**Background**
A brand that sells robot parts online to hobbyists and schools wants a miniature DC gearmotor with its own wheel. It drives small robots of up to 0.6 kg on two such wheels. The sets travel in small parcels. Most returns are for shafts bent in transit, wheels that will not seat, and motors that do not fit the customer's bracket.

**Goals**
- Reduction 100:1 nominal; 320 rpm unloaded at 12 V, in both directions.
- Torque 0.216 N m (2.2 kg cm) at stall and 0.054 N m steady.
- Wheel 90 mm in diameter and 10 mm wide, with a soft tread for smooth floors.
- Each wheel carries 3 N and survives a 3 N sideways skid at the tread.
- The customer fits and removes the wheel by hand. A 100 N push along the shaft does no damage.
- Motor with wheel at most 40 g.

**Constraints**
- Standard N20 mount: a 12 x 10 mm face with two M1.6 threads 9 mm apart on its long centre line, and a 4 mm pilot hole in the bracket. Nothing behind the face may exceed the 12 x 10 mm section.
- At most 30 mm behind the face, electrical connections included.
- Output shaft: 3 mm D, 2.5 mm over the flat, ending 9.27 mm in front of the face.
- The wheel also takes 3 mm screws from common hubs: two 12.7 mm apart, and four on a 19.05 mm circle, 60 degrees either side of that line.
- Supply: 3 to 12 V from the robot's two-wire H-bridge, 1.6 A peak. It limits a reversal to the stall current and cuts a stall within 0.25 s.
- Indoor use, with household dust and no maintenance.
- 500,000 sets a year, at most US$3.00 each ex works.
- The maker builds small motors and gear trains. Its gear hobs stop at module 0.3.

---

## What the wheel asks of a 12 x 10 mm section

1. **Drive.** The steady torque gives 0.054 / 0.045 = 1.2 N at each tread. Two wheels then hold a 0.6 kg robot on a slope of about 24 degrees. Stall gives 4.8 N against 3 N of weight on the wheel, so a tyre usually slips first. A full stall needs a blocked wheel.
2. **Side load.** A 3 N skid acts 45 mm from the shaft, a moment of 135 N mm. It loads the output bearings far more than the robot's weight does.
3. **Hand push.** The 100 N along the shaft needs its own thrust face, so that it does not reach the gears.

## Fitting 100:1 in front of the motor

4. **Four spur stages, folded.** Four planetary stages of about 3.2:1 with three planets each need 12 planets, four suns and a ring. Spur gears do it with five toothed pieces, which suits the price. The ratio is 36/12 x 37/10 x 34/14 x 37/10 = 99.74.
5. **Rotor and output on one line.** The first and third clusters turn on 0.6 mm pins, 3.6 mm from the centre on opposite sides. The second runs loose on the output shaft's 1.28 mm journal. A third pin would need room for another 5.9 mm wheel where the posts stand.
6. **Module 0.15.** At module 0.3, which the hobs can cut, a 36-tooth wheel has a 10.8 mm pitch diameter and does not fit. The gears are therefore metal injection mouldings in 16MnCr5, each cluster in one piece, with reamed bores. Straight tooth rings let the mould open along the axis.
7. **Steel teeth.** The last mesh carries 0.216 N m / 2.775 mm = 78 N. Over 1.8 mm of width at module 0.15 that is 290 MPa before any form factor, several times what acetal bears. The output gear and clusters are case-hardened. The motor pinion stays soft, so that its press fit does not split it.

## Holding the shaft straight

8. **Three plates.** Front, middle and rear plates are stamped from 0.8 mm brass, which costs less than a machined housing. The bays between them are 4.4 and 2.2 mm. Two turned brass posts are riveted into the rear plate. Sleeves and two M1.4 screws clamp the rest, with the heads sunk below the mounting face.
9. **Output bearings.** A turned bronze bush in the front plate gives 1.55 mm of bore, where the bare plate gives 0.8. The shaft's 0.88 mm stub runs in a small flanged bronze bush in the middle plate. The bearing centres are 5.0 mm apart, so the skid loads each with 135 / 5.0 = 27 N.
10. **Shaft.** It is hardened 420 stainless, turned and ground. The skid bends the journal beside its R0.2 fillet with 27 N x 2.2 mm = 59 N mm. Over 0.206 mm³ that is about 290 MPa, before the notch. A stall adds a load of the same order.
11. **Thrust.** The journal's end meets the rear bush's flange after 0.05 mm. The ring of contact is 0.58 mm², so 100 N gives about 173 MPa.
12. **Output gear.** It is pressed on a knurl, 0.03 mm tight. It carries the torque and keeps the shaft in when the wheel is pulled off.

## Enough torque from a 14 mm can

13. **Torque.** The rotor must give 0.216 / (99.74 x 0.75) = 2.9 mN m, with the gears taken at 75 %. The estimated motor constant of 3.38 mN m/A gives 3.0 mN m at 0.9 A, less a little friction.
14. **Magnets.** Two bonded neodymium arcs of 0.65 T sit in a drawn steel can with a 0.5 mm wall. Ferrite, at about 0.4 T, would give up to 38 % less flux. Dents, stakes and a wire spring hold the arcs.
15. **Rotor.** Eighteen stamped sheets of 0.35 mm carry three coils of 136 turns. In delta, coils of 18.7 ohm give 12.5 ohm between segments, or 12.7 with the brushes. The air gap is 0.2 mm.
16. **Rotor bearings.** Two oil-filled sintered bronze bushes carry the 1 mm hardened shaft. They cost little and need no service.
17. **Heat.** At 0.26 A the motor takes 3.1 W and delivers about 1.4 W, so about 1.7 W turns to heat. Hence class 180 wire, 150 °C magnets, a PPS commutator, and glass-filled nylon for cap and insulators. The bare can gets hot enough to burn a pupil's finger. Each set therefore needs a printed card, not in the model yet, that warns of burns and tells the robot's builder to put the motor under a vented cover and let it cool before anyone handles it. A cover holds some heat in, so the motor must pass a heat test under one before release. The hazard stays open until the brand confirms such a cover.
18. **Connections.** Two tinned brass tabs, 7 mm apart, take the customer's wires. There is no cable inside the product.

## A wheel that goes on by hand

19. **Grip.** The moulded ABS hub has a slit opposite the flat. Only its boss is tight, by 0.05 mm over 3.4 mm. The rest of the bore slides. A set screw would add an insert, a piece and a tool for the customer.
20. **Rim and tyre.** Slots in the spokes save mass and leave walls of about 2 mm beside them. The compression-moulded silicone tyre stretches over an 83 mm ridge, so it needs no glue.

## Making

- **Stamped:** plates, laminations, segments, terminals, brush leaves, shims. The laminations interlock in the die.
- **Turned:** posts, sleeves, gear spacers, both output bushes, output shaft.
- **Cut and ground:** gear pins and rotor shaft.
- **Moulded plastic:** wheel, cap, insulators, commutator sleeve and ring, with draft on the wheel.
- **Drawn:** the can, then pierced, tapped and zinc-coated.
- **Metal injection moulded:** output gear, clusters and motor pinion.
- **Pressed and sintered:** rotor bearings.
- **Compression moulded:** tyre.
- **Bent:** the magnet spring.
- **Bought:** screws, magnets, carbons, winding wire, varistor, printed card.

## Assembly

1. Press the core on its shaft; add insulators and commutator; wind the coils, fuse the hooks, and add varistor and shims.
2. Fit bearing, terminals and brushes to the cap. Draw the leaves back through the skirt's gaps and seat the rotor.
3. Put bearing, magnets and spring in the can, then rotor and cap. Bend the two tabs over and magnetise.
4. Press on the motor pinion. Rivet the posts and press the long pin into the rear plate; screw it to the motor.
5. Grease and add the first cluster, then the middle plate with its pin and bush.
6. Add spacers, sleeves, the second and third clusters, and the output shaft with its gear.
7. Fit the front plate with its bush and tighten two screws.
8. Stretch on the tyre. Pack the wheel beside the gearmotor, with the card; the customer pushes it on. For service, the wheel pulls off and the two front screws open the gearbox.

## Check against the brief

| Target | Verdict |
|---|---|
| 100:1 | Met: 99.74 |
| 320 rpm, 0.216 N m stall | To be tested; calculated, alike both ways. Stall has 5 % in hand at most; if short, it needs stronger magnets with fewer turns of thicker wire, since stronger magnets alone would lower the speed |
| 0.054 N m steady | To be tested; the can may reach about 100 °C in still air, a burn hazard (see 17) |
| Wheel 90 x 10 mm | Width met, 10 mm; diameter missed: the rim stretches the 90 mm tyre to about 91.5 mm, so its mould must be smaller |
| Hub screws | Met for the holes' places; on the motor side the inner two take heads up to 4.7 mm only, not the usual 5.5 mm. Spot faces and the holes' 3.0 mm narrow ends must be widened |
| 3 N weight, 3 N skid | To be tested |
| Fitting by hand, 100 N push | To be tested; sliding on is estimated at 41 to 96 N, and pulling off takes about as much. The hub's press must be lightened |
| 40 g | Met: 32 g estimated |
| N20 face, 12 x 10 mm section, D-shaft | Met: M1.6 at 9 mm, 3.9 mm boss, 2.5 mm over the flat, 9.27 mm long. The section is exactly 12 x 10 mm, so tolerances must run inward |
| 30 mm behind the face | Met: 25.5 mm with tabs |
| 3 to 12 V, 1.6 A | Met by calculation: 0.95 A cold stall, 1.25 A where a carbon bridges two segments |
| Dust, no maintenance | To be tested; the gears are open and may need a shroud |
| US$3.00 | Not costed; one-piece clusters, stamped plates and the push-on wheel serve it. Quotes and tooling for 500,000 a year are still to be had |

Weak spots that stay open:

- The thin journal is estimated to yield at about 14 N of side force on the tread, or at 100 N pushed 6 mm off centre. The wheel is therefore packed off the shaft, but the journal must be strengthened.
- At stall the output gear's roots may see 1,900 MPa with the tightest press, against about 2,150. Every bore is gauged, and stalls must stay rare. The roots' fatigue life must be worked out.
- Repeated stalls wear the ABS flat. It needs a harder plastic or a metal insert.
- The hub ends 0.9 mm from the mounting face. A thicker bracket or raised screw heads push the wheel further out. The brand must name its brackets, and the boss be shortened to suit.
- Mounting screws should enter by the plate's 0.8 mm only. One that reaches 2.9 mm strikes a gear. The card must say so.

design.py (build123d, millimetres) builds the pieces and their assembly, and ends with product, the parts list, where each made piece names the folder of its shop programs. Its other words: bodies: what moves as one, the first standing still; joins: how the copies of a body hold; joints: a tree, each at 0 in the pose drawn; couples: gears, screws, belts and cables; springs: their two ends; cables: drawn only; order: each copy with the way it comes from, and how far; show: about six seconds of the product at work; stands: false if it is held, hung or bolted down; mounted: what a wall, door or bench holds; part_of: the larger machine; in_place: wound, tied or threaded where it sits; carries: the load of its use; yearly: how many are made in a year; spec: the ratings, loads, sizes and flows of such a product; drives: what moves each axis; tolerances: datums, sizes and fits that matter, by piece. Part 1 of 2:

FILE: design.py
"""N20 micro metal gearmotor, 100:1, 12 V, with a 90 x 10 wheel.

Pieces are built about their own Z, which is the shaft's direction. Sizes that end in _Z are
stations along the shaft, counted from the mounting face toward the motor. Across the shaft,
X is the gearbox's 10 mm side and Y its 12 mm side.
"""
from math import acos, asin, atan2, cos, degrees, hypot, pi, radians, sin, sqrt, tan

from build123d import *


MOTOR_ROLL = 25
WHEEL_TURN = 137  # the shaft's flat, from the gearbox's Y

# Frame: the N20 mounting face, 12 x 10 with two M1.6 at 9 and a 3.9 boss
BODY_W, BODY_H = 10, 12
PLATE_T, PLATE_CORNER, PLATE_EDGE = 0.8, 0.6, 0.12
MIDDLE_Z, GEARBOX_L = 5.2, 9
REAR_Z = GEARBOX_L - PLATE_T
MOUNT_THREAD = 1.6
MOUNT_AT = [(0, 4.5), (0, -4.5)]
POST_AT = [(3, 3.6), (-3, -3.6)]
POST_D = 2.9
STEM_D, STEM_HOLE, STEM_SINK = 2.03, 2.05, 2.2  # inside the sleeve
STEM_Z, STEM_MOUTH = 0.55, 1.55  # the stem pilots the front plate over 0.6, and ends 0.2 under the screw's head
TAIL_D, TAIL_HOLE, TAIL_HEAD, TAIL_STOCK = 1.77, 1.8, 2.4, 0.12  # riveted into the rear plate
FRAME_THREAD, FRAME_PITCH, FRAME_HEAD, FRAME_HEAD_T, FRAME_SCREW_L = 1.4, 0.3, 2.6, 0.3, 2.5
WELL_D, WELL_DEEP = 2.7, 0.35  # half-sheared, so that the heads lie under the mounting face and the plate stays full under them
SLEEVE_SEAT_Z = PLATE_T + WELL_DEEP
RECESS_W, RECESS_FLOOR = 0.3, 0.4  # the arms of the cross recess
POST_THREAD_L, POST_DRILL_L = 2.8, 3.4
MOTOR_THREAD, MOTOR_PITCH, MOTOR_HOLE, MOTOR_HEAD, MOTOR_SCREW_L = 1.2, 0.25, 1.3, 2, 2
MOTOR_SCREW_AT = [(0, 4.2), (0, -4.2)]  # outside the circle that the coils sweep
NOTCH_W, NOTCH_DEEP = 0.8, 0.35
WINDOW_D = 2.4  # passes the first cluster's pinion
BOSS_D, BOSS_H, BUSH_FLANGE_D = 3.9, 0.6, 5
BUSH_D, BUSH_SEAT = 3.98, 4
BUSH_HEAD_D, BUSH_HEAD_T = 4.5, 0.15  # riveted inside, over a pilot that keeps the bore
REAR_BUSH_D, REAR_BUSH_SEAT = 1.52, 1.5  # pressed in over a pin that keeps its bore
THRUST_D, THRUST_T = 2.2, 0.4  # the rear bush's flange takes the shaft's thrust, and centres the second cluster until the shaft is in
LEAD_IN = 0.1
END_PLAY = 0.05  # each way, of the output shaft and the two slow clusters

# Output shaft: 3 mm D-shaft, 2.5 over the flat
SHAFT_D, SHAFT_BORE, SHAFT_FLAT, SHAFT_OUT = 2.97, 3, 2.5, 9.27
FLAT_END_Z = -0.9
GEAR_SEAT_D, GEAR_SEAT_BORE = 2.53, 2.5  # over the ground crests of a knurl; the gear's bore takes no case, so that they bed in
JOURNAL_D, JOURNAL_BORE, JOURNAL_FILLET = 1.28, 1.3, 0.2  # carries the second cluster and the wheel's tilting moment
JOURNAL_END_Z = MIDDLE_Z - THRUST_T - END_PLAY
STUB_D, STUB_BORE, STUB_TIP_D, STUB_TAPER = 0.88, 0.9, 0.6, 0.45
STUB_END_Z = MIDDLE_Z + PLATE_T

# Gear train: 36/12 x 37/10 x 34/14 x 37/10 = 99.74
MODULE, PRESSURE_ANGLE, BACKLASH = 0.15, 20, 0.01
ROOT_FILLET = MODULE / 3
ROTOR_SHAFT_D, ROTOR_SHAFT_L, ROTOR_BORE = 1, 18.2, 0.98
PIN_D, PIN_SEAT, PIN_BORE, PIN_SINK = 0.6, 0.59, 0.62, 0.85
LONG_PIN_AT, SHORT_PIN_AT = (2, -3), (-2, 3)
LONG_PIN_L, SHORT_PIN_L, PIN_Z = 8.9, 5.8, 0.1  # the long pin ends on the can's face
SPACER_D, SPACER_BORE, SPACER_L = 1, 0.7, 1.25
SHIM_D, SHIM_BORE, SHIM_T = 2, 1.1, 0.15
THRUST_HUB_D = 2.6
PILOT_D, PILOT_DEEP = THRUST_D + 0.1, 0.25  # in the second cluster's back, over the rear bush's flange
# The hob stops at module 0.3, so the gears are metal injection mouldings, each cluster in one piece
# Rings of teeth from the front as (teeth, profile shift, tip and root diameter, width); bore; thrust hub's height; front face
GEARS = {
    "Motor pinion": dict(rings=[(12, 0.45, 2.21, 1.55, 1.4)], bore=ROTOR_BORE, hub=0, z=6.6),
    "First cluster": dict(rings=[(10, 0.35, 1.88, 1.22, 3.65), (36, -0.43, 5.6, 4.94, 0.8)], bore=PIN_BORE, hub=0.15, z=3.55),
    "Second cluster": dict(rings=[(14, 0.5, 2.53, 1.9, 1.3), (37, 0.22, 5.93, 5.27, 0.8)], bore=JOURNAL_BORE, hub=0, z=2.9),
    "Third cluster": dict(rings=[(10, 0.35, 1.88, 1.22, 2.1), (34, -0.48, 5.25, 4.62, 0.95)], bore=PIN_BORE, hub=0, z=PLATE_T + END_PLAY),
    "Output gear": dict(rings=[(37, 0.22, 5.93, 5.27, 1.8)], bore=GEAR_SEAT_BORE, hub=0, z=PLATE_T + BUSH_HEAD_T + END_PLAY),
}

# Can and end cap
CAN_L, CAN_T, CAN_EDGE, CAN_CORNER = 14, 0.5, 0.9, 1
NOSE_D, NOSE_HOLE, NOSE_H = 3.98, 4, 0.8
NOSE_ROOT, SEAT_MOUTH = 0.1, 0.15  # the nose's radii outside and inside, restruck so that the bearing's seat is long
NOSE_FLOOR, NOSE_EYE = 0.3, 1.8  # the pierced floor on which the bearing stops
CAN_COLLAR_D, CAN_COLLAR_H = 2, 1.2  # drawn inward for the motor screws' threads
CAP_Z = GEARBOX_L + CAN_L
KEY_W, KEY_L = 1.7, 1.4
DENT_Y, DENT_W, DENT_L, DENT_Z, DENT_DEEP = 2.1, 0.6, 4.6, 15.4, 0.3
STAKE_ANGLE, STAKE_W, STAKE_L, STAKE_DEEP = 45, 1.3, 0.5, 0.3
CRIMP_Z, CRIMP_W, CRIMP_SLIT, CRIMP_IN = 21.8, 1.2, 0.5, 0.6
CAP_T, CAP_EDGE, CAP_STEP, CAP_STEP_Y = 1, 0.3, 0.2, 4.5
CAP_BOSS_D, CAP_BOSS_H, CAP_HOLE = 5, 1.2, 1.7
CAP_NOTCH_W, CAP_NOTCH_Y = 1.8, 4.8
DIMPLE_AT, DIMPLE_D, DIMPLE_DEEP = [(3, 3), (-3, -3), (3, -3)], 1.6, 0.25
SKIRT_L, SKIRT_T, SKIRT_PLAY = 3, 0.8, 0.02
SPREADER_W, SPREADER_Y = 1.8, 1.9  # a gap in each flat of the skirt, through which a hook draws the brush leaf's tip back
BACKING_W, BACKING_Y = 3.2, 5  # the block behind each terminal

# Stator
MAGNET_Z, MAGNET_L, MAGNET_BORE = 11, 8.8, 8.4
MAGNET_W = 8.8  # 0.1 clear of each flat: it goes in loose, and the spring seats it on the arc and the dent
MAGNET_EDGE_Y = DENT_Y + DENT_W / 2
SPRING_WIRE, SPRING_LEG, SPRING_Z, SPRING_FREE = 0.5, 7.5, 10.2, 9
SPRING_X = BODY_W / 2 - CAN_T - SPRING_WIRE / 2
BEARING_D, BEARING_SEAT, CAP_SEAT, BEARING_BORE, BEARING_L = 3.02, 3, 2.98, 1.03, 1.35
FRONT_BEARING_Z = GEARBOX_L - NOSE_H + NOSE_FLOOR
REAR_BEARING_Z, ROTOR_FLOAT = 23.2, 0.1  # end float each way

# Rotor: three arms, 136 turns of 0.06 wire on each, in delta
ROTOR_D, CORE_HUB_D, SHOE_R, SLOT_GAP = 8, 3, 3.4, 1.2
ARM_W = 2.3  # carries the flux of the warm magnets at 1.8 T or less
POLES = 3
LAMINATION_T, LAMINATIONS, STACK_Z = 0.35, 18, 11.7  # the die adds or drops a sheet to hold the stack's height within 0.18
STACK_L = LAMINATIONS * LAMINATION_T
LOCK_R, LOCK_D, LOCK_H = 3.2, 0.8, 0.17  # a half-sheared interlock in each arm; the last sheet is pierced instead
CORE_BORE, KNURL_D, KNURL_L = 1.01, 1.05, 6.2  # the core slips over the journal and grips only on the knurl
INSULATOR_T, INSULATOR_HUB_D = 0.8, 2.6  # as thin as glass-filled nylon fills
INSULATOR_L = STACK_Z - FRONT_BEARING_Z - BEARING_L - ROTOR_FLOAT - SHIM_T
INSULATOR_ARM_W = ARM_W + 0.2  # wider than the steel, to hold the wire off its edges
INSULATOR_BORE = 0.99  # only centres it; a tighter press would split the glass-filled hub
STUD_D, STUD_H = 0.76, 0.15  # clock the insulator in the interlocks
COIL_FROM, COIL_TO, COIL_SIDE, COIL_END = 1.3, 2.7, 0.6, 0.6
SLEEVE_D, SLEEVE_L, COLLAR_D, COLLAR_T = 2.6, 3.1, 4.6, 0.8  # a wall that the melt fills
SLEEVE_BORE = 1.04  # clear of the shaft: only a flat land under each segment grips, since a full bore would split the brittle sleeve
SLEEVE_Z = REAR_BEARING_Z - ROTOR_FLOAT - SHIM_T - SLEEVE_L  # pressed to a gauge, 0.25 clear of the insulator, so that the stack's height does not alter the float
SEGMENT_T, SEGMENT_ARC, TANG_W, TANG_R, TANG_BEND, TANG_SUNK = 0.15, 106, 0.6, 3.3, 0.15, 0.15
HOOK_L, HOOK_GAP = 0.8, 0.1  # the tang's end stands open for the winder, and is then folded and fused over the wire
COMMUTATOR_D = SLEEVE_D + 2 * SEGMENT_T
TANG_Z = SLEEVE_Z + COLLAR_T - TANG_SUNK
SEGMENT_L = SLEEVE_Z + SLEEVE_L - TANG_Z - LEAD_IN
TIMING = 30  # each tang leads its arm, so that a coil is switched as it faces a magnet
DOG_W, DOG_H, KEYWAY_PLAY = 0.6, 0.55, 0.04  # clocks the commutator on the core
RING_D, RING_L, RING_PRESS, RIB_W = 4.5, 0.8, 0.015, 0.28  # too short and brittle to hold by its press alone, so it is also welded
VARISTOR_D, VARISTOR_BORE, VARISTOR_T = 6.2, 4.6, 0.5

# Terminals and brushes
TAB_PITCH, TAB_W, TAB_T, TAB_OUT, TAB_EYE = 7, 1.5, 0.3, 1.5, 0.7
BRUSH_Z, LEAF_W, LEAF_T, LEAF_BEND = 22.15, 1.1, 0.06, 0.4
LEAF_FREE = 15  # degrees: 0.08 N on the carbon, and 0.8 of travel as it wears
FOOT_W, FOOT_Z = 3, 21.3  # the terminal's inner end
PEG_AT, PEG_D, PEG_H, PEG_HOLE, PEG_HEAD = [(0.6, 0), (-0.6, 0)], 0.5, 0.18, 0.52, 0.7
LUG_W, LUG_L, LUG_H = 1, 0.2, 0.15  # staked up just outside the cap, so that the tab cannot be pushed in
LEAF_X, LEAF_TIP = 2.45, 1.6
CARBON_W, CARBON_H, TENON_W, TENON_H, TENON_L = 1.1, 0.9, 0.7, 0.6, 0.4
TAB_PRESS, TENON_PRESS = 0.06, 0.03  # by which the cap's slot and the leaf's window are tight
LEAF_Y = (TAB_PITCH - TAB_T) / 2

# Wheel and tyre, about their middle plane
WHEEL_Z, WHEEL_D, WHEEL_W = -7.4, 90, 10
RIM_R, RIM_BORE_R, RIM_FRONT_R, RIM_BACK_R, PARTING = 39.75, 37.95, 38.3, 38.1, -1.1
RIDGE_R, RIDGE_W, RIDGE_EDGE = 41.5, 6, 0.6
TYRE_STRETCH = 0.85  # its bore is 2 % under the rim, and is drawn so far into it
DRAFT = 1
HOLE_TAPER, SPOT_TAPER = 0.06, 0.1  # a side, so that the mould's pins and its blade for the slit draw
SPOKES, SPOKE_ROOT_W, SPOKE_TIP_W, HUB_T, SPOKE_TIP_T = 6, 6.8, 5.9, 5.8, 3.9
SPOKE_EDGE, SPOKE_CROTCH, SPOKE_BLEND = 0.8, 1.3, 1.5
SLOT_FROM, SLOT_TO, SLOT_ROOT_W, SLOT_TIP_W, SLOT_EDGE = 15.7, 34, 2.4, 1.8, 0.5
SLOT_ROOT_R, SLOT_TIP_R = 1.1, 0.7
HUB_D, HUB_BLEND, HUB_EDGE, HUB_LEAD_IN, SLIT_W = 6.5, 1.2, 0.4, 0.3, 1
HUB_PRESS, HUB_GRIP_L, HUB_PLAY = 0.05, 3.4, 0.03  # only the boss, which can spring, grips; between the spokes the bore slides and its flat drives
RELIEF_W, RELIEF_DEEP, SHUT_OFF = 1.2, 0.1, 4  # where the slit opens into the sliding bore; its floor leans, so that the mould's pin shuts on the blade without rubbing
HOLE_D, INNER_HOLES, OUTER_HOLES, SPOT_D, SPOT_DEEP = 3.1, 12.7, 19.05, 4.7, 0.35  # 1/2 and 3/4 inch hub patterns
TREAD_W, TREAD_CROWN, SHOULDER_R, SHOULDER_W = 6.6, 0.24, 42.8, 8.5
BEAD_H, LIP_EDGE = 0.15, 0.25  # the bead along each edge of the tread, and the tyre's broken edge at the rim
SEAM_W, SEAM_H = 0.2, 0.06  # the parting seam inside the rim
RIBS, GROOVE_W, GROOVE_L, GROOVE_DEEP = 192, 0.9, 5.7, 0.7

UP = (Align.CENTER, Align.CENTER, Align.MIN)
DOWN = (Align.CENTER, Align.CENTER, Align.MAX)


def polar(r, angle):
    return r * cos(radians(angle)), r * sin(radians(angle))


def half_section(*points):
    """A closed outline of (radius, z) points, ready to revolve about Z."""
    with BuildSketch(Plane.XZ) as outline:
        Polygon(*points, align=None)
    return outline.sketch


def can_outline(inset=0):
    """The N20 section, round with two flats."""
    with BuildSketch() as outline:
        Circle(BODY_H / 2 - inset)
        Rectangle(BODY_W - 2 * inset, BODY_H, mode=Mode.INTERSECT)
        fillet(outline.vertices(), max(CAN_CORNER - inset, 0.3))
    return outline.sketch


def plate_blank():
    """A gearbox plate before its holes, with the edges that die and tumbler round."""
    with BuildPart() as part:
        with BuildSketch():
            RectangleRounded(BODY_W, BODY_H, PLATE_CORNER)
        extrude(amount=PLATE_T)
        fillet(part.faces().filter_by(Plane.XY).edges(), PLATE_EDGE)
    return part.part


def hub_bore(play):
    """The D of a 3 mm shaft, larger by play on the diameter."""
    with BuildSketch() as outline:
        Circle((SHAFT_D + play) / 2)
        with Locations((0, SHAFT_FLAT - (SHAFT_D - play) / 2)):
            Rectangle(HUB_D, HUB_D, align=(Align.CENTER, Align.MIN), mode=Mode.SUBTRACT)
    return outline.sketch


def sliding_bore():
    """The hub's bore from its grip to the outer face, with a tapered relief along the slit."""
    grip_z = FLAT_END_Z - WHEEL_Z - HUB_GRIP_L
    length, floor = grip_z + HUB_T / 2, (SHAFT_D + HUB_PLAY) / 2 + RELIEF_DEEP
    with BuildPart() as part:
        with BuildSketch(Plane.XY.offset(grip_z)):
            Rectangle(RELIEF_W, floor, align=(Align.CENTER, Align.MAX))
        with BuildSketch(Plane.XY.offset(-HUB_T / 2)):
            Rectangle(RELIEF_W + 2 * HOLE_TAPER, floor + length * tan(radians(SHUT_OFF)), align=(Align.CENTER, Align.MAX))
        loft()
        extrude(Pos(0, 0, grip_z) * hub_bore(HUB_PLAY), amount=length, dir=(0, 0, -1))
    return part.part


def core_outline(arm_w, shoe_r=SHOE_R):
    """Hub, three arms and their pole shoes."""
    with BuildSketch() as outline:
        Circle(ROTOR_D / 2)
        Circle(shoe_r, mode=Mode.SUBTRACT)
        with PolarLocations(SHOE_R, POLES, start_angle=180 / POLES):
            Rectangle(2, SLOT_GAP, mode=Mode.SUBTRACT)
        with PolarLocations(0, POLES):
            Rectangle(SHOE_R + 0.1, arm_w, align=(Align.MIN, Align.CENTER))
        Circle(CORE_HUB_D / 2)
    return outline.sketch


def tooth_outline(teeth, shift, tip_d, root_d):
    """Involute teeth with rounded roots, the first on +X."""
    alpha, pitch_r, tip_r = radians(PRESSURE_ANGLE), MODULE * teeth / 2, tip_d / 2
    base_r, root_r = pitch_r * cos(alpha), root_d / 2
    thickness = MODULE * (pi / 2 + 2 * shift * tan(alpha)) - BACKLASH

    def half_angle(r):
        roll = acos(min(base_r / r, 1))
        return degrees(thickness / 2 / pitch_r + tan(alpha) - alpha - tan(roll) + roll)

    # the fillet meets the involute, or the radial flank under the base circle
    centre_r = root_r + ROOT_FILLET
    if centre_r > hypot(base_r, ROOT_FILLET):
        blend_r = hypot(base_r, sqrt(centre_r ** 2 - base_r ** 2) - ROOT_FILLET)
        root = half_angle(centre_r) + degrees(ROOT_FILLET / base_r)
    else:
        blend_r = sqrt(centre_r ** 2 - ROOT_FILLET ** 2)
        root = half_angle(base_r) + degrees(asin(ROOT_FILLET / centre_r))
    foot_r = max(base_r, blend_r)
    radii = [foot_r + (tip_r - foot_r) * (k / 4) ** 1.5 for k in range(5)]
    with BuildSketch() as outline:
        with BuildLine():
            for k in range(teeth):
                middle = 360 / teeth * k
                for side in (-1, 1):
                    flank = middle + side * half_angle(foot_r)
                    Spline(*[polar(r, middle + side * half_angle(r)) for r in radii])
                    if blend_r < foot_r:
                        Line(polar(blend_r, flank), polar(foot_r, flank))
                    RadiusArc(polar(blend_r, flank), polar(root_r, middle + side * root), side * ROOT_FILLET)
                CenterArc((0, 0), tip_r, middle - half_angle(tip_r), 2 * half_angle(tip_r))
                CenterArc((0, 0), root_r, middle + root, 360 / teeth - 2 * root)
        make_face()
    return outline.sketch


def spur_gear(name, stock=0, lead_in=LEAD_IN, mouth=-1):
    """stock: left on the bore's diameter, to be reamed out; mouth: where pin or shaft enters, the front (0) or the rear (-1)."""
    gear, z = GEARS[name], 0
    with BuildPart() as part:
        for *teeth, width in gear["rings"]:
            extrude(Pos(0, 0, z) * tooth_outline(*teeth), amount=width, dir=(0, 0, 1))
            z += width
        if gear["hub"]:
            with Locations((0, 0, z)):
                Cylinder(THRUST_HUB_D / 2, gear["hub"], align=UP)
        Hole((gear["bore"] - stock) / 2)
        chamfer(part.faces().sort_by(Axis.Z)[mouth].inner_wires()[0].edges(), lead_in + stock / 2)
    return part.part


def micro_screw(d, head_d, length, flat_head=0):
    """Cross-recessed, with its head's top at z = 0; countersunk, unless a flat head's height is given."""
    r, tip = d / 2, flat_head + length
    head = [(head_d / 2 - LEAD_IN, 0), (head_d / 2, LEAD_IN), (head_d / 2, flat_head), (r, flat_head)] if flat_head else [(head_d / 2, 0), (r, head_d / 2 - r)]
    with BuildPart() as part:
        revolve(half_section((0, 0), *head, (r, tip - LEAD_IN), (r - LEAD_IN, tip), (0, tip)), Axis.Z)
        for plane in (Plane.XZ, Plane.YZ):
            with BuildSketch(plane):
                Polygon((-0.3 * head_d, 0), (0.3 * head_d, 0), (RECESS_FLOOR / 2, head_d / 4), (-RECESS_FLOOR / 2, head_d / 4), align=None)
            extrude(amount=RECESS_W / 2, both=True, mode=Mode.SUBTRACT)
    return part.part


def tube(outer, bore, length):
    with BuildPart() as part:
        Cylinder(outer / 2, length, align=UP)
        Hole(bore / 2)
    return part.part


def gear_pin(length):
    with BuildPart() as part:
        Cylinder(PIN_D / 2, length, align=UP)
        chamfer(part.edges().filter_by(GeomType.CIRCLE), LEAD_IN)
    return part.part


def spoke_face(r):
    """Half the thickness of hub and spokes at that radius."""
    return (HUB_T + (SPOKE_TIP_T - HUB_T) * r / RIM_BORE_R) / 2


def on_spoke_face(edge):
    point = edge.position_at(0.37)
    return abs(abs(point.Z) - spoke_face(hypot(point.X, point.Y))) < 1e-3


def ridge_outline():
    """The rim's outside, on which the tyre sits: (radius, z) from the back to the front."""
    slope = tan(radians(DRAFT))
    back = [(RIM_R, -WHEEL_W / 2), (RIM_R + slope * (WHEEL_W - RIDGE_W) / 2, -RIDGE_W / 2),
            (RIDGE_R - RIDGE_EDGE, -RIDGE_W / 2), (RIDGE_R - slope * (RIDGE_W / 2 - RIDGE_EDGE), RIDGE_EDGE - RIDGE_W / 2)]
    return [*back, (RIDGE_R, 0), *[(r, -z) for r, z in reversed(back)]]


# ---------------------------------------------------------------- wheel

def make_wheel():
    reach, hub_end = RIM_BORE_R + 1.2, FLAT_END_Z - WHEEL_Z
    with BuildPart() as part:
        # six tapering spokes with rounded edges
        with BuildSketch(Plane.XY.offset(-HUB_T / 2)) as star:
            with PolarLocations(0, SPOKES):
                Polygon((0, -SPOKE_ROOT_W / 2), (reach, -SPOKE_TIP_W / 2), (reach, SPOKE_TIP_W / 2), (0, SPOKE_ROOT_W / 2), align=None)
            fillet(star.vertices().filter_by(lambda v: hypot(v.X, v.Y) < SLOT_FROM), SPOKE_CROTCH)
        extrude(amount=HUB_T, taper=DRAFT)
        revolve(half_section((0, -spoke_face(HUB_D / 2)), (HUB_D / 2, -spoke_face(HUB_D / 2)), (RIDGE_R, -spoke_face(RIDGE_R)),
                             (RIDGE_R, spoke_face(RIDGE_R)), (HUB_D / 4, spoke_face(HUB_D / 4)), (0, spoke_face(HUB_D / 4))), Axis.Z, mode=Mode.INTERSECT)
        flanks = part.faces().filter_by(lambda f: abs(f.normal_at().Z) < 0.1 and hypot(f.center().X, f.center().Y) < RIM_BORE_R)
        fillet(flanks.edges().filter_by(on_spoke_face), SPOKE_EDGE)
        # rim with the ridge that keeps the tyre on
        with BuildSketch(Plane.YZ):
            with BuildLine():
                back, front = (RIM_BACK_R, -WHEEL_W / 2), (RIM_FRONT_R, WHEEL_W / 2)
                ThreePointArc(back, (RIM_BORE_R, PARTING), front)
                Polyline(back, *ridge_outline(), front)
            make_face()
        revolve(axis=Axis.Z)
        fillet(part.edges(Select.NEW), SPOKE_BLEND)
        revolve(half_section((RIM_BORE_R - SEAM_H, PARTING), (RIM_BORE_R + SEAM_H, PARTING - SEAM_W), (RIM_BORE_R + SEAM_H, PARTING + SEAM_W)).rotate(Axis.Z, 90), Axis.Z)
        # hub boss
        with BuildSketch():
            Circle(HUB_D / 2 + hub_end * tan(radians(DRAFT)) / 2)
        extrude(amount=hub_end, taper=DRAFT)
        fillet(part.edges(Select.NEW), HUB_BLEND)
        fillet(part.edges().sort_by(Axis.Z)[-1], HUB_EDGE)
        # a slot in each spoke
        with BuildSketch(Plane.XY.offset(-HUB_T / 2)):
            with PolarLocations(0, SPOKES):
                Polygon((SLOT_FROM, -SLOT_ROOT_W / 2), (SLOT_TO, -SLOT_TIP_W / 2), (SLOT_TO, SLOT_TIP_W / 2), (SLOT_FROM, SLOT_ROOT_W / 2), align=None)
            fillet(vertices().filter_by(lambda v: hypot(v.X, v.Y) < SLOT_FROM + 1), SLOT_ROOT_R)
            fillet(vertices().filter_by(lambda v: hypot(v.X, v.Y) > SLOT_TO - 1), SLOT_TIP_R)
        extrude(amount=HUB_T, taper=-DRAFT, mode=Mode.SUBTRACT)
        fillet(part.edges(Select.NEW).filter_by(on_spoke_face), SLOT_EDGE)
        # screw holes, the inner two with spot faces
        with PolarLocations(INNER_HOLES / 2, 2):
            with Locations((0, 0, spoke_face(INNER_HOLES / 2) - SPOT_DEEP)):
                Cone(SPOT_D / 2, SPOT_D / 2 + SPOT_TAPER, 2, align=UP, mode=Mode.SUBTRACT)
        with Locations(*[polar((OUTER_HOLES if k % 3 else INNER_HOLES) / 2, 360 / SPOKES * k) for k in range(SPOKES)]):
            Cone(HOLE_D / 2 - HOLE_TAPER, HOLE_D / 2 + HOLE_TAPER, HUB_T + 1, mode=Mode.SUBTRACT)
        # D-bore for a 3 mm shaft, and the slit that lets it spring
        extrude(hub_bore(-HUB_PRESS), amount=WHEEL_W, both=True, mode=Mode.SUBTRACT)
        add(sliding_bore(), mode=Mode.SUBTRACT)
        chamfer(part.faces().sort_by(Axis.Z)[-1].inner_wires()[0].edges(), HUB_LEAD_IN)
        with BuildSketch(Plane.XZ):
            Polygon((-SLIT_W / 2, -HUB_T / 2), (SLIT_W / 2, -HUB_T / 2), (SLIT_W / 2 + SPOT_TAPER, hub_end), (-SLIT_W / 2 - SPOT_TAPER, hub_end), align=None)
        extrude(amount=OUTER_HOLES / 2, mode=Mode.SUBTRACT)
    return part.part


def make_tyre():
    crown_r, edge_r = WHEEL_D / 2, WHEEL_D / 2 - TREAD_CROWN
    with BuildPart() as part:
        with BuildSketch(Plane.XZ):
            with BuildLine():
                back, *channel, front = ridge_outline()
                lips = [[(RIM_R + LIP_EDGE, z), (RIM_R - TYRE_STRETCH, z - z / abs(z) * (LIP_EDGE + TYRE_STRETCH))] for _, z in (back, front)]
                Polyline(*lips[0], *[(r - TYRE_STRETCH, z) for r, z in channel], *reversed(lips[1]))
                for side in (-1, 1):
                    wall = Line((RIM_R + LIP_EDGE, side * WHEEL_W / 2), (SHOULDER_R, side * SHOULDER_W / 2))
                    shoulder = TangentArc(wall @ 1, (edge_r + BEAD_H, side * TREAD_W / 2), tangent=wall % 1)
                    Polyline(shoulder @ 1, (edge_r + BEAD_H, side * (GROOVE_L / 2 + BEAD_H)), (edge_r, side * GROOVE_L / 2))
                ThreePointArc((edge_r, -GROOVE_L / 2), (crown_r, 0), (edge_r, GROOVE_L / 2))
            make_face()
        revolve(axis=Axis.Z)
        # grooves between the tread's ribs
        with PolarLocations(crown_r, RIBS, start_angle=180 / RIBS):
            Box(2 * GROOVE_DEEP, GROOVE_W, GROOVE_L, mode=Mode.SUBTRACT)
    return part.part


# ---------------------------------------------------------------- gearbox

def make_front_plate():
    with BuildPart() as part:
        add(plate_blank())
        with Locations(Plane.YX):
            CounterSinkHole(BUSH_SEAT / 2, BUSH_FLANGE_D / 2, counter_sink_angle=90)
        # a well for each screw's head, which stands up inside as the sleeve's seat
        with Locations(*POST_AT):
            Cylinder(WELL_D / 2, SLEEVE_SEAT_Z, align=UP)
            Cylinder(WELL_D / 2, WELL_DEEP, align=UP, mode=Mode.SUBTRACT)
            with Locations((0, 0, SLEEVE_SEAT_Z)):
                CounterSinkHole(STEM_HOLE / 2, STEM_SINK / 2, counter_sink_angle=90)
        with Locations(*MOUNT_AT):
            Hole(MOUNT_THREAD / 2)
        with Locations((*LONG_PIN_AT, PLATE_T), (*SHORT_PIN_AT, PLATE_T)):
            CounterSinkHole(PIN_BORE / 2, PIN_SINK / 2, counter_sink_angle=90)
    return part.part


def make_middle_plate():
    with BuildPart() as part:
        add(plate_blank())
        with Locations(Plane.YX):
            CounterSinkHole(REAR_BUSH_SEAT / 2, REAR_BUSH_SEAT / 2 + LEAD_IN, counter_sink_angle=90)
        with Locations(*[(*at, PLATE_T) for at in POST_AT]):
            CounterSinkHole(STEM_HOLE / 2, STEM_SINK / 2, counter_sink_angle=90)
        with Locations(LONG_PIN_AT):
            Hole(WINDOW_D / 2)
        with Locations((*SHORT_PIN_AT, PLATE_T)):
            CounterSinkHole(PIN_SEAT / 2, PIN_SINK / 2, counter_sink_angle=90)
    return part.part


def make_rear_plate():
    with BuildPart() as part:
        add(plate_blank())
        with Locations((-BODY_W / 2, 0)):
            Box(2 * NOTCH_DEEP, NOTCH_W, PLATE_T, align=UP, mode=Mode.SUBTRACT)
        Hole(NOSE_HOLE / 2)
        with Locations(*[(*at, PLATE_T) for at in POST_AT]):
            CounterSinkHole(TAIL_HOLE / 2, TAIL_HEAD / 2, counter_sink_angle=90)
        with Locations(*[Pos(at) * Rot(180, 0, 0) for at in MOTOR_SCREW_AT]):
            CounterSinkHole(MOTOR_HOLE / 2, MOTOR_HEAD / 2, counter_sink_angle=90)
        with Locations(LONG_PIN_AT):
            Hole(PIN_SEAT / 2)
    return part.part


def make_post(riveted=True):
    """Built at its stations along the shaft: stem, shoulder, and a tail that is riveted flush."""
    stem, tail, shoulder_z = STEM_D / 2, TAIL_D / 2, MIDDLE_Z + PLATE_T
    head = [(tail, GEARBOX_L - (TAIL_HEAD - TAIL_D) / 2), (TAIL_HEAD / 2, GEARBOX_L), (0, GEARBOX_L)]
    stock = [(tail, GEARBOX_L + TAIL_STOCK), (0, GEARBOX_L + TAIL_STOCK)]
    with BuildPart() as part:
        revolve(half_section((0, STEM_Z), (stem - LEAD_IN, STEM_Z), (stem, STEM_Z + LEAD_IN), (stem, shoulder_z), (POST_D / 2, shoulder_z),
                             (POST_D / 2, REAR_Z), (tail, REAR_Z), *(head if riveted else stock)), Axis.Z)
        # M1.4 for the frame screw
        mouth, thread, core = STEM_MOUTH / 2, FRAME_THREAD / 2, (FRAME_THREAD - FRAME_PITCH) / 2
        revolve(half_section((0, STEM_Z), (mouth, STEM_Z), (thread, STEM_Z + mouth - thread), (thread, STEM_Z + POST_THREAD_L),
                             (core, STEM_Z + POST_THREAD_L), (core, STEM_Z + POST_DRILL_L), (0, STEM_Z + POST_DRILL_L + 0.6 * core)), Axis.Z, mode=Mode.SUBTRACT)
    return part.part


def make_post_sleeve():
    length = MIDDLE_Z - SLEEVE_SEAT_Z
    with BuildPart() as part:
        Cylinder(POST_D / 2, length, align=UP)
        with Locations((0, 0, length)):
            CounterSinkHole(STEM_HOLE / 2, STEM_SINK / 2, counter_sink_angle=90)
    return part.part


def make_output_bush(riveted=True):
    """Boss and countersunk flange outside, a riveted head inside on which the output gear bears."""
    bore, body = SHAFT_BORE / 2, BUSH_D / 2
    head = [(body, PLATE_T), (BUSH_HEAD_D / 2, PLATE_T), (BUSH_HEAD_D / 2, PLATE_T + BUSH_HEAD_T), (bore, PLATE_T + BUSH_HEAD_T)]
    end = PLATE_T + BUSH_HEAD_T * (BUSH_HEAD_D ** 2 - SHAFT_BORE ** 2) / (BUSH_D ** 2 - SHAFT_BORE ** 2)
    stock, flange = [(body, end), (bore, end)], BUSH_FLANGE_D / 2
    with BuildPart() as part:
        revolve(half_section((bore, -BOSS_H), (BOSS_D / 2, -BOSS_H), (BOSS_D / 2, 0), (flange - LEAD_IN, 0), (flange - LEAD_IN, LEAD_IN),
                             (body, flange - body), *(head if riveted else stock)), Axis.Z)
    return part.part


def make_rear_bush():
    """z = 0 is the middle plate's front face, on which its flange lies."""
    with BuildPart() as part:
        Cylinder(THRUST_D / 2, THRUST_T, align=DOWN)
        Cylinder(REAR_BUSH_D / 2, PLATE_T, align=UP)
        with Locations(Plane.YX.offset(THRUST_T)):
            CounterSinkHole(STUB_BORE / 2, (STUB_BORE + LEAD_IN / 2) / 2, counter_sink_angle=90)
    return part.part


def make_output_shaft():
    gear = GEARS["Output gear"]
    r, seat, journal, stub = SHAFT_D / 2, GEAR_SEAT_D / 2, JOURNAL_D / 2, STUB_D / 2
    seat_end = gear["z"] + gear["rings"][0][-1]
    with BuildPart() as part:
        revolve(half_section((0, -SHAFT_OUT), (r - 2 * LEAD_IN, -SHAFT_OUT), (r, 2 * LEAD_IN - SHAFT_OUT), (r, gear["z"]), (seat, gear["z"]),
                             (seat, seat_end - LEAD_IN), (seat - LEAD_IN, seat_end), (journal, seat_end), (journal, JOURNAL_END_Z),
                             (stub, JOURNAL_END_Z), (stub, STUB_END_Z - STUB_TAPER), (STUB_TIP_D / 2, STUB_END_Z), (0, STUB_END_Z)), Axis.Z)
        fillet(part.edges().filter_by(GeomType.CIRCLE).filter_by(lambda e: abs(e.arc_center.Z - seat_end) < 1e-6).sort_by(SortBy.RADIUS)[0], JOURNAL_FILLET)
        with Locations((0, SHAFT_FLAT - r, FLAT_END_Z)):
            Box(SHAFT_D, SHAFT_D, SHAFT_OUT, align=(Align.CENTER, Align.MIN, Align.MAX), mode=Mode.SUBTRACT)
    return part.part


def make_motor_pinion(stock=0):
    return spur_gear("Motor pinion", stock, lead_in=LEAD_IN / 2)


def make_first_cluster(stock=0):
    return spur_gear("First cluster", stock)


def make_second_cluster(stock=0):
    with BuildPart() as part:
        add(spur_gear("Second cluster", stock, lead_in=0.6 * JOURNAL_FILLET, mouth=0))
        with Locations((0, 0, JOURNAL_END_Z - GEARS["Second cluster"]["z"])):
            Cylinder(PILOT_D / 2, PILOT_DEEP, align=UP, mode=Mode.SUBTRACT)
    return part.part


def make_third_cluster(stock=0):
    return spur_gear("Third cluster", stock)


def make_output_gear(stock=0):
    return spur_gear("Output gear", stock, mouth=0)


def make_gear_spacer():
    return tube(SPACER_D, SPACER_BORE, SPACER_L)


def make_shim():
    return tube(SHIM_D, SHIM_BORE, SHIM_T)


def make_long_pin():
    return gear_pin(LONG_PIN_L)


def make_short_pin():
    return gear_pin(SHORT_PIN_L)


def make_frame_screw():
    return micro_screw(FRAME_THREAD, FRAME_HEAD, FRAME_SCREW_L, flat_head=FRAME_HEAD_T)


def make_motor_screw():
    return micro_screw(MOTOR_THREAD, MOTOR_HEAD, MOTOR_SCREW_L)


# ---------------------------------------------------------------- motor

def drawn_cup(length, side):
    """The solid that the can's outside (side 0) or its inside (side 1) encloses."""
    inset = side * CAN_T
    with BuildPart() as part:
        extrude(Pos(0, 0, inset) * can_outline(inset), amount=length - inset)
        fillet(part.faces().sort_by(Axis.Z)[0].edges(), CAN_EDGE - inset)
        with Locations((0, 0, inset)):
            Cylinder(BEARING_SEAT / 2 if side else NOSE_D / 2, NOSE_H + inset - side * NOSE_FLOOR, align=DOWN)
        fillet(part.edges().filter_by(lambda e: abs(e.center().Z - inset) < 1e-6 and (e @ 0).length < NOSE_D / 2 + CAN_T), SEAT_MOUTH if side else NOSE_ROOT)
        with Locations(*MOTOR_SCREW_AT):
            Cylinder(CAN_COLLAR_D / 2 - CAN_T + inset, CAN_COLLAR_H - CAN_T + inset, align=UP, mode=Mode.SUBTRACT)
    return part.part


def make_can(formed=True):
    """Drawn cup; formed: with the magnet stops pressed in and the two tabs bent over the cap."""
    outer, inner, crimp_z = BODY_H / 2, BODY_H / 2 - CAN_T, CRIMP_Z - GEARBOX_L
    with BuildPart() as part:
        add(drawn_cup(CAN_L, 0))
        add(drawn_cup(CAN_L, 1), mode=Mode.SUBTRACT)
        Hole(NOSE_EYE / 2)
        with Locations(*MOTOR_SCREW_AT):
            Cylinder(MOTOR_THREAD / 2, CAN_COLLAR_H, align=UP, mode=Mode.SUBTRACT)
        # notches for the cap's keys, and a slit on each side of the crimp tabs
        with Locations((0, 0, CAN_L)):
            Box(BODY_H, KEY_W, KEY_L, align=DOWN, mode=Mode.SUBTRACT)
            with GridLocations(CRIMP_W + CRIMP_SLIT, 0, 2, 1):
                Box(CRIMP_SLIT, BODY_H, CAN_L - crimp_z, align=DOWN, mode=Mode.SUBTRACT)
        if formed:
            # crimp tabs
            with Locations((0, 0, CAN_L)):
                Box(CRIMP_W, BODY_H + 1, CAN_L - crimp_z, align=DOWN, mode=Mode.SUBTRACT)
            with BuildPart(mode=Mode.PRIVATE) as tabs:
                revolve(half_section((inner, crimp_z), (outer, crimp_z), (outer - CRIMP_IN, CAN_L), (inner - CRIMP_IN, CAN_L)), Axis.Z)
                Box(CRIMP_W, BODY_H + 1, CAN_L, align=UP, mode=Mode.INTERSECT)
            add(tabs.part)
            # two long dents in one flat, against which the magnets' edges lie
            for x, mode in ((CAN_T - BODY_W / 2, Mode.ADD), (-BODY_W / 2, Mode.SUBTRACT)):
                with BuildSketch(Plane.YZ.offset(x)):
                    with Locations(*[(y, DENT_Z - GEARBOX_L) for y in (DENT_Y, -DENT_Y)]):
                        SlotOverall(DENT_L, DENT_W, rotation=90)
                extrude(amount=DENT_DEEP, mode=mode)
            # four stakes, on which the magnets' ends stop
            for r, mode in ((inner, Mode.ADD), (outer, Mode.SUBTRACT)):
                for angle in (STAKE_ANGLE, 180 - STAKE_ANGLE, 180 + STAKE_ANGLE, -STAKE_ANGLE):
                    with BuildSketch(Plane.YZ.rotated((0, 0, angle)).offset(r - STAKE_DEEP)):
                        with Locations((0, MAGNET_Z - GEARBOX_L - STAKE_L / 2)):
                            SlotOverall(STAKE_W, STAKE_L)
                    extrude(amount=STAKE_DEEP, mode=mode)
    return part.part


def make_magnet():
    with BuildPart() as part:
        with BuildSketch():
            Circle(BODY_H / 2 - CAN_T)
            Rectangle(MAGNET_W, BODY_H, mode=Mode.INTERSECT)
            fillet(vertices(), CAN_CORNER - CAN_T)
            Circle(MAGNET_BORE / 2, mode=Mode.SUBTRACT)
            with Locations((0, MAGNET_EDGE_Y)):
                Rectangle(BODY_H, BODY_H, align=(Align.CENTER, Align.MIN), mode=Mode.INTERSECT)
        extrude(amount=MAGNET_L)
        chamfer(part.faces().filter_by(Plane.XY).edges(), LEAD_IN)
    return part.part


def make_magnet_spring():
    r = MAGNET_EDGE_Y - SPRING_WIRE / 2
    with BuildPart() as part:
        with BuildLine(Plane.YZ) as path:
            Line((-r, r + SPRING_LEG), (-r, r))
            ThreePointArc((-r, r), (0, 0), (r, r))
            Line((r, r), (r, r + SPRING_LEG))
        with BuildSketch(Plane.XY.offset(r + SPRING_LEG)):
            with Locations((0, -r)):
                Circle(SPRING_WIRE / 2)
        sweep(path=path.line)
    return part.part


def make_rotor_bearing():
    with BuildPart() as part:
        add(tube(BEARING_D, BEARING_BORE, BEARING_L))
        chamfer(part.edges().filter_by(GeomType.CIRCLE).group_by(SortBy.RADIUS)[-1], LEAD_IN)
    return part.part


def make_end_cap():
    """z = 0 is the face that lies on the can's rim."""
    inner = BODY_H / 2 - CAN_T
    with BuildPart() as part:
        extrude(can_outline(), amount=CAP_T)
        fillet(part.faces().sort_by(Axis.Z)[-1].edges(), CAP_EDGE)
        with BuildSketch(Plane.XY.offset(CAP_T)):
            Circle(CAP_BOSS_D / 2)
        extrude(amount=CAP_BOSS_H, taper=DRAFT)
        fillet(part.faces().filter_by(Axis.Z).sort_by(Axis.Z)[-2].inner_wires()[0].edges(), CAP_EDGE / 2)
        fillet(part.faces().sort_by(Axis.Z)[-1].edges(), CAP_EDGE)
        # the two curved ends lie a little lower
        with PolarLocations(0, 2):
            with Locations((0, CAP_STEP_Y, CAP_T)):
                Box(BODY_W, BODY_H, CAP_STEP, align=(Align.CENTER, Align.MIN, Align.MAX), mode=Mode.SUBTRACT)
        # skirt inside the can, with two gaps for the brush spreader, two keys and a backing for each terminal
        with BuildSketch():
            add(can_outline(CAN_T + SKIRT_PLAY))
            add(can_outline(CAN_T + SKIRT_PLAY + SKIRT_T), mode=Mode.SUBTRACT)
        extrude(amount=-SKIRT_L)
        chamfer(part.faces().sort_by(Axis.Z)[0].outer_wire().edges(), 2 * LEAD_IN)
        with PolarLocations(0, 2):
            with Locations((BODY_W / 2 - CAN_T, -SPREADER_Y)):
                Box(3 * SKIRT_T, SPREADER_W, SKIRT_L, align=DOWN, mode=Mode.SUBTRACT)
        with GridLocations(BODY_W - SKIRT_T, 0, 2, 1):
            Box(SKIRT_T, KEY_W - LEAD_IN, KEY_L - LEAD_IN, align=DOWN)
        with PolarLocations(0, 2):
            with Locations((0, LEAF_Y + TAB_T)):
                Box(BACKING_W, BACKING_Y - LEAF_Y - TAB_T, CAP_Z - FOOT_Z, align=(Align.CENTER, Align.MIN, Align.MAX))
        # ramped notches under the crimp tabs
        with BuildPart(mode=Mode.PRIVATE) as notches:
            revolve(half_section((inner, CRIMP_Z - CAP_Z), (BODY_H, CRIMP_Z - CAP_Z), (BODY_H, CAP_T), (CAP_NOTCH_Y, CAP_T), (inner - CRIMP_IN, 0)), Axis.Z)
            Box(CAP_NOTCH_W, 2 * BODY_H, 2 * SKIRT_L, mode=Mode.INTERSECT)
        add(notches.part, mode=Mode.SUBTRACT)
        # bearing seat, terminal slots and dimples
        Cylinder(CAP_SEAT / 2, REAR_BEARING_Z + BEARING_L - CAP_Z, align=UP, mode=Mode.SUBTRACT)
        Hole(CAP_HOLE / 2)
        with GridLocations(0, TAB_PITCH, 1, 2):
            Box(TAB_W - TAB_PRESS, TAB_T - TAB_PRESS, CAP_T, align=UP, mode=Mode.SUBTRACT)
        with Locations(*[(*at, CAP_T) for at in DIMPLE_AT]):
            Cylinder(DIMPLE_D / 2, DIMPLE_DEEP, align=DOWN, mode=Mode.SUBTRACT)
    return part.part


def make_terminal(riveted=True):
    """Flat in XY, with y = 0 at the brush's middle; two half-sheared pegs rivet the leaf on, and a lug locks it in the cap."""
    tip = CAP_Z + CAP_T + TAB_OUT - BRUSH_Z
    with BuildPart() as part:
        with BuildSketch() as outline:
            with Locations((0, FOOT_Z - BRUSH_Z)):
                Rectangle(FOOT_W, CAP_Z - FOOT_Z, align=(Align.CENTER, Align.MIN))
            Rectangle(TAB_W, tip, align=(Align.CENTER, Align.MIN))
            fillet(outline.vertices().group_by(Axis.Y)[-1], TAB_W / 3)
            fillet(outline.vertices().group_by(Axis.Y)[0], TAB_T / 2)
            with Locations((0, tip - TAB_W / 2)):
                Circle(TAB_EYE / 2, mode=Mode.SUBTRACT)
        extrude(amount=TAB_T)
        with Locations(*PEG_AT):
            Cylinder(PEG_D / 2, PEG_H, align=UP, mode=Mode.SUBTRACT)
            with Locations((0, 0, TAB_T)):
                Cylinder(PEG_D / 2, LEAF_T if riveted else PEG_H, align=UP)
            if riveted:
                with Locations((0, 0, TAB_T + LEAF_T)):
                    Cylinder(PEG_HEAD / 2, (PEG_H - LEAF_T) * (PEG_D / PEG_HEAD) ** 2, align=UP)
        if riveted:
            for z, mode in ((0, Mode.SUBTRACT), (TAB_T, Mode.ADD)):
                with Locations((0, tip - TAB_OUT, z)):
                    Box(LUG_W, LUG_L, LUG_H, align=(Align.CENTER, Align.MIN, Align.MIN), mode=mode)
    return part.part


def make_brush_leaf():
    """Its root lies in XY on the terminal; its arm rises along Z past the commutator."""
    with BuildPart() as part:
        with BuildSketch(Plane.XZ) as section:
            Polygon((-FOOT_W / 2, 0), (LEAF_X + LEAF_T, 0), (LEAF_X + LEAF_T, LEAF_Y + LEAF_TIP), (LEAF_X, LEAF_Y + LEAF_TIP),
                    (LEAF_X, LEAF_T), (-FOOT_W / 2, LEAF_T), align=None)
            fillet(section.vertices().sort_by_distance((LEAF_X + 1, -1))[0], LEAF_BEND + LEAF_T)
            fillet(section.vertices().sort_by_distance((LEAF_X, LEAF_T))[0], LEAF_BEND)
        extrude(amount=LEAF_W / 2, both=True)
        with Locations(*PEG_AT):
            Hole(PEG_HOLE / 2)
        with Locations((LEAF_X, 0, LEAF_Y)):
            Box(1, TENON_H - TENON_PRESS, TENON_W - TENON_PRESS, mode=Mode.SUBTRACT)
    return part.part


def make_carbon():
    """Built about the shaft, on +X; its tenon goes through the leaf."""
    with BuildPart() as part:
        Box(LEAF_X, CARBON_W, CARBON_H, align=(Align.MIN, Align.CENTER, Align.CENTER))
        Box(LEAF_X + TENON_L, TENON_W, TENON_H, align=(Align.MIN, Align.CENTER, Align.CENTER))
        Cylinder(COMMUTATOR_D / 2, CARBON_H, mode=Mode.SUBTRACT)
    return part.part


def make_rotor_shaft():
    with BuildPart() as part:
        Cylinder(ROTOR_SHAFT_D / 2, ROTOR_SHAFT_L, align=UP)
        chamfer(part.edges().filter_by(GeomType.CIRCLE), LEAD_IN)
        with Locations((0, 0, STACK_Z + STACK_L / 2 - GEARS["Motor pinion"]["z"])):
            Cylinder(KNURL_D / 2, KNURL_L)
    return part.part


def make_lamination():
    with BuildPart() as part:
        extrude(core_outline(ARM_W), amount=LAMINATION_T)
        with PolarLocations(LOCK_R, POLES):
            Cylinder(LOCK_D / 2, LAMINATION_T + LOCK_H, align=UP)
            Cylinder(LOCK_D / 2, LOCK_H, align=UP, mode=Mode.SUBTRACT)
        Hole(CORE_BORE / 2)
    return part.part

def make_end_lamination():
    with BuildPart() as part:
        extrude(core_outline(ARM_W), amount=LAMINATION_T)
        with PolarLocations(LOCK_R, POLES):
            Hole(LOCK_D / 2)
        Hole(CORE_BORE / 2)
    return part.part


def make_core_insulator():
    with BuildPart() as part:
        extrude(core_outline(INSULATOR_ARM_W, ROTOR_D / 2 - INSULATOR_T), amount=INSULATOR_T)
        Cylinder(INSULATOR_HUB_D / 2, INSULATOR_L, align=UP)
        with Locations(Pos(0, 0, INSULATOR_L) * Rot(0, 0, TIMING)):
            Box(INSULATOR_HUB_D, DOG_W + KEYWAY_PLAY, DOG_H, align=(Align.MIN, Align.CENTER, Align.MAX), mode=Mode.SUBTRACT)
        Hole(INSULATOR_BORE / 2)
        chamfer(part.faces().sort_by(Axis.Z)[0].inner_wires()[0].edges(), LEAD_IN)
        with PolarLocations(LOCK_R, POLES):
            Cylinder(STUD_D / 2, STUD_H, align=DOWN)
    return part.part


def make_coil():
    """The winding on the arm that points along +X, about the middle of the stack."""
    wide, long = INSULATOR_ARM_W, STACK_L + 2 * INSULATOR_T
    with BuildPart() as part:
        with BuildSketch(Plane.YZ.offset(COIL_FROM)):
            RectangleRounded(wide + 2 * COIL_SIDE, long + 2 * COIL_END, 1.2 * COIL_SIDE)
        extrude(amount=COIL_TO - COIL_FROM)
        fillet(part.faces().sort_by(Axis.X)[-1].edges(), COIL_END / 2)
        Box(ROTOR_D, wide, long, mode=Mode.SUBTRACT)
    return part.part


def make_commutator_sleeve():
    with BuildPart() as part:
        Cylinder(COLLAR_D / 2, COLLAR_T, align=UP)
        # a groove for each tang
        with Locations((0, 0, COLLAR_T)):
            with PolarLocations(0, POLES):
                Box(COLLAR_D, TANG_W + KEYWAY_PLAY, TANG_SUNK, align=(Align.MIN, Align.CENTER, Align.MAX), mode=Mode.SUBTRACT)
        Cylinder(SLEEVE_D / 2, SLEEVE_L, align=UP)
        chamfer(part.edges().sort_by(Axis.Z)[-1], LEAD_IN)
        # ribs that part the segments and carry the ring
        with BuildSketch(Plane.XY.offset(COLLAR_T)):
            with PolarLocations(0, POLES, start_angle=180 / POLES):
                Rectangle(COLLAR_D, RIB_W, align=(Align.MIN, Align.CENTER))
            Circle(COMMUTATOR_D / 2, mode=Mode.INTERSECT)
        extrude(amount=RING_L)
        Box(INSULATOR_HUB_D / 2, DOG_W, DOG_H, align=(Align.MIN, Align.CENTER, Align.MAX))
        # bore with three lands, one of them on the weld line opposite the gate
        with BuildSketch():
            Circle(SLEEVE_BORE / 2)
            with PolarLocations(ROTOR_BORE / 2, POLES):
                Rectangle(SLEEVE_BORE, SLEEVE_BORE, align=(Align.MIN, Align.CENTER), mode=Mode.SUBTRACT)
        extrude(amount=SLEEVE_L, both=True, mode=Mode.SUBTRACT)
    return part.part


def hook_open():
    """Inner radius and length of the hook before it is folded; it has the same metal."""
    fold = (HOOK_GAP + SEGMENT_T) / 2
    start = TANG_R - fold - SEGMENT_T / 2
    developed = pi * fold + start - (TANG_R - HOOK_L)
    return start + TANG_BEND, TANG_BEND + developed - pi / 2 * (TANG_BEND + SEGMENT_T / 2)


def segment_section(folded):
    """Half section of a segment: the bar along Z, its tang turned outward at z = 0, and the hook at the tang's end."""
    inner, outer, t = SLEEVE_D / 2, COMMUTATOR_D / 2, SEGMENT_T
    start, tip = TANG_R - t - HOOK_GAP / 2, TANG_R - HOOK_L
    with BuildSketch(Plane.XZ) as section:
        with BuildLine():
            Polyline((start, 0), (inner, 0), (inner, SEGMENT_L), (outer, SEGMENT_L), (outer, t), (start, t))
            if folded:
                inside = TangentArc((start, 0), (start, -HOOK_GAP), tangent=(1, 0))
                outside = TangentArc((start, t), (start, -HOOK_GAP - t), tangent=(1, 0))
                Polyline(inside @ 1, (tip, -HOOK_GAP), (tip, -HOOK_GAP - t), outside @ 1)
            else:
                r, length = hook_open()
                inside = TangentArc((start, 0), (r, -TANG_BEND), tangent=(1, 0))
                outside = TangentArc((start, t), (r + t, -TANG_BEND), tangent=(1, 0))
                Polyline(inside @ 1, (r, -length), (r + t, -length), outside @ 1)
        make_face()
        fillet(section.vertices().sort_by_distance((inner, 0))[0], TANG_BEND + t)
        fillet(section.vertices().sort_by_distance((outer, t))[0], TANG_BEND)
    return section.sketch


def make_commutator_segment(folded=True):
    with BuildPart() as part:
        revolve(segment_section(folded).rotate(Axis.Z, -SEGMENT_ARC / 2), Axis.Z, SEGMENT_ARC)
        with Locations((0, 0, TANG_BEND + SEGMENT_T)):
            with GridLocations(0, TANG_W + TANG_R, 1, 2):
                Box(3 * TANG_R, TANG_R, SEGMENT_L, align=DOWN, mode=Mode.SUBTRACT)
    return part.part


def make_commutator_ring():
    with BuildPart() as part:
        add(tube(RING_D, COMMUTATOR_D - RING_PRESS, RING_L))
        chamfer(part.edges().filter_by(GeomType.CIRCLE).group_by(Axis.Z)[0].sort_by(SortBy.RADIUS)[0], TANG_BEND)
    return part.part


def make_varistor():
    return tube(VARISTOR_D, VARISTOR_BORE, VARISTOR_T)


# ---------------------------------------------------------------- places

AXLE = Location(Plane((0, 0, WHEEL_D / 2), x_dir=(0, *polar(1, -MOTOR_ROLL)), z_dir=(1, 0, 0)))
ALONG, BACK = [1, 0, 0], [-1, 0, 0]
POLE_ANGLES = [360 / POLES * k for k in range(POLES)]
TANG_ANGLES = [angle + TIMING for angle in POLE_ANGLES]
TRAIN = [("Output gear", (0, 0)), ("Third cluster", SHORT_PIN_AT), ("Second cluster", (0, 0)), ("First cluster", LONG_PIN_AT), ("Motor pinion", (0, 0))]


def at(z, xy=(0, 0), turn=0):
    return AXLE * Pos(*xy, z) * Rot(0, 0, turn)


def point(z, xy=(0, 0)):
    return [round(v, 4) for v in at(z, xy).position]


def way(x, y, z):
    return [round(v, 4) for v in at(z, (x, y)).position - at(0).position]


def teeth_of(wheel, pinion):
    return GEARS[wheel]["rings"][-1][0], GEARS[pinion]["rings"][0][0]


def gear_places():
    """Each gear on its axis, turned so that its pinion's teeth stand in the gaps of the wheel that it drives."""
    turn, places = 0, {TRAIN[0][0]: at(GEARS[TRAIN[0][0]]["z"])}
    for (wheel, here), (pinion, there) in zip(TRAIN, TRAIN[1:]):
        many, few = teeth_of(wheel, pinion)
        toward = degrees(atan2(there[1] - here[1], there[0] - here[0]))
        turn = toward + 180 + 180 / few + (toward - turn) * many / few
        places[pinion] = at(GEARS[pinion]["z"], there, turn)
    return places


if __name__ == "__main__":
    gear_at = gear_places()
    post, post_sleeve, gear_spacer, shim = make_post(), make_post_sleeve(), make_gear_spacer(), make_shim()
    frame_screw, motor_screw = make_frame_screw(), make_motor_screw()
    magnet, rotor_bearing = make_magnet(), make_rotor_bearing()
    terminal, brush_leaf, carbon = make_terminal(), make_brush_leaf(), make_carbon()
    lamination, core_insulator, coil, segment = make_lamination(), make_core_insulator(), make_coil(), make_commutator_segment()
    assembly = Compound(children=[
        at(WHEEL_Z, turn=WHEEL_TURN) * make_wheel(),  # Wheel-1
        at(WHEEL_Z, turn=WHEEL_TURN) * make_tyre(),  # Tyre-1
        at(0) * make_front_plate(),  # Front plate-1
        at(MIDDLE_Z) * make_middle_plate(),  # Middle plate-1
        at(REAR_Z) * make_rear_plate(),  # Rear plate-1
        *[at(0, xy) * post for xy in POST_AT],  # Post
        *[at(SLEEVE_SEAT_Z, xy) * post_sleeve for xy in POST_AT],  # Post sleeve
        *[at(WELL_DEEP - FRAME_HEAD_T, xy) * frame_screw for xy in POST_AT],  # Frame screw
        *[at(REAR_Z, xy) * motor_screw for xy in MOTOR_SCREW_AT],  # Motor screw
        at(0) * make_output_bush(),  # Output bush-1
        at(MIDDLE_Z) * make_rear_bush(),  # Rear bush-1
        at(PIN_Z, LONG_PIN_AT) * make_long_pin(),  # Long pin-1
        at(PIN_Z, SHORT_PIN_AT) * make_short_pin(),  # Short pin-1
        *[at(PLATE_T + k * SPACER_L, LONG_PIN_AT) * gear_spacer for k in range(2)],  # Gear spacer
        at(MIDDLE_Z - SPACER_L, SHORT_PIN_AT) * gear_spacer,  # Gear spacer-3
        at(0, turn=WHEEL_TURN) * make_output_shaft(),  # Output shaft-1
        gear_at["Output gear"] * make_output_gear(),  # Output gear-1
        gear_at["Third cluster"] * make_third_cluster(),  # Third cluster-1
        gear_at["Second cluster"] * make_second_cluster(),  # Second cluster-1
        gear_at["First cluster"] * make_first_cluster(),  # First cluster-1
        gear_at["Motor pinion"] * make_motor_pinion(),  # Motor pinion-1
        at(STACK_Z - INSULATOR_L - SHIM_T) * shim,  # Shim-1
        at(SLEEVE_Z + SLEEVE_L) * shim,  # Shim-2
        at(GEARBOX_L) * make_can(),  # Can-1
        *[at(MAGNET_Z, turn=turn) * magnet for turn in (0, 180)],  # Magnet
        at(SPRING_Z, (SPRING_X, 0)) * make_magnet_spring(),  # Magnet spring-1
        *[at(z) * rotor_bearing for z in (FRONT_BEARING_Z, REAR_BEARING_Z)],  # Rotor bearing
        at(CAP_Z) * make_end_cap(),  # End cap-1
        *[at(BRUSH_Z, turn=turn) * Pos(0, LEAF_Y + TAB_T) * Rot(90, 0, 0) * terminal for turn in (0, 180)],  # Terminal
        *[at(BRUSH_Z, turn=turn) * Pos(0, LEAF_Y) * Rot(90, 0, 0) * brush_leaf for turn in (0, 180)],  # Brush leaf
        *[at(BRUSH_Z, turn=turn) * carbon for turn in (0, 180)],  # Carbon
        at(GEARS["Motor pinion"]["z"]) * make_rotor_shaft(),  # Rotor shaft-1
        *[at(STACK_Z + k * LAMINATION_T) * lamination for k in range(LAMINATIONS - 1)],  # Lamination
        at(STACK_Z + STACK_L - LAMINATION_T) * make_end_lamination(),  # End lamination-1
        at(STACK_Z) * Rot(180, 0, 0) * core_insulator,  # Core insulator-1
        at(STACK_Z + STACK_L) * core_insulator,  # Core insulator-2
        *[at(STACK_Z + STACK_L / 2, turn=turn) * coil for turn in POLE_ANGLES],  # Coil
        at(SLEEVE_Z, turn=TANG_ANGLES[0]) * make_commutator_sleeve(),  # Commutator sleeve-1
        *[at(TANG_Z, turn=turn) * segment for turn in TANG_ANGLES],  # Commutator segment
        at(SLEEVE_Z + COLLAR_T) * make_commutator_ring(),  # Commutator ring-1
        at(TANG_Z + SEGMENT_T) * make_varistor(),  # Varistor-1
    ])


def copies(piece, count):
    return [f"{piece}-{k + 1}" for k in range(count)]


def made(piece, material, finish, **more):
    return {piece: {"folder": piece.lower().replace(" ", "_"), "material": material, "finish": finish, **more}}


def mesh(follows, drive, pinion, wheel):
    many, few = teeth_of(wheel, pinion)
    return {"follows": follows, "drive": drive, "ratio": -many / few, "between": [f"{pinion}-1", f"{wheel}-1"]}


def shaft(name, body, z, xy=(0, 0)):
    return {"name": name, "type": "hinge", "on": "frame", "moves": body, "at": point(z, xy), "axis": ALONG}


def put(names, side, travel):
    return {"put": [names] if isinstance(names, str) else names, "from": side, "travel": travel}


def screw_thread(d, pitch, start, end):
    return [{"male": True, "d": d, "pitch": pitch, "from": [0, 0, start], "to": [0, 0, end]}]


def spring_tip(side):
    r = MAGNET_EDGE_Y - SPRING_WIRE / 2
    return point(SPRING_Z + r + SPRING_LEG, (SPRING_X, side * r))
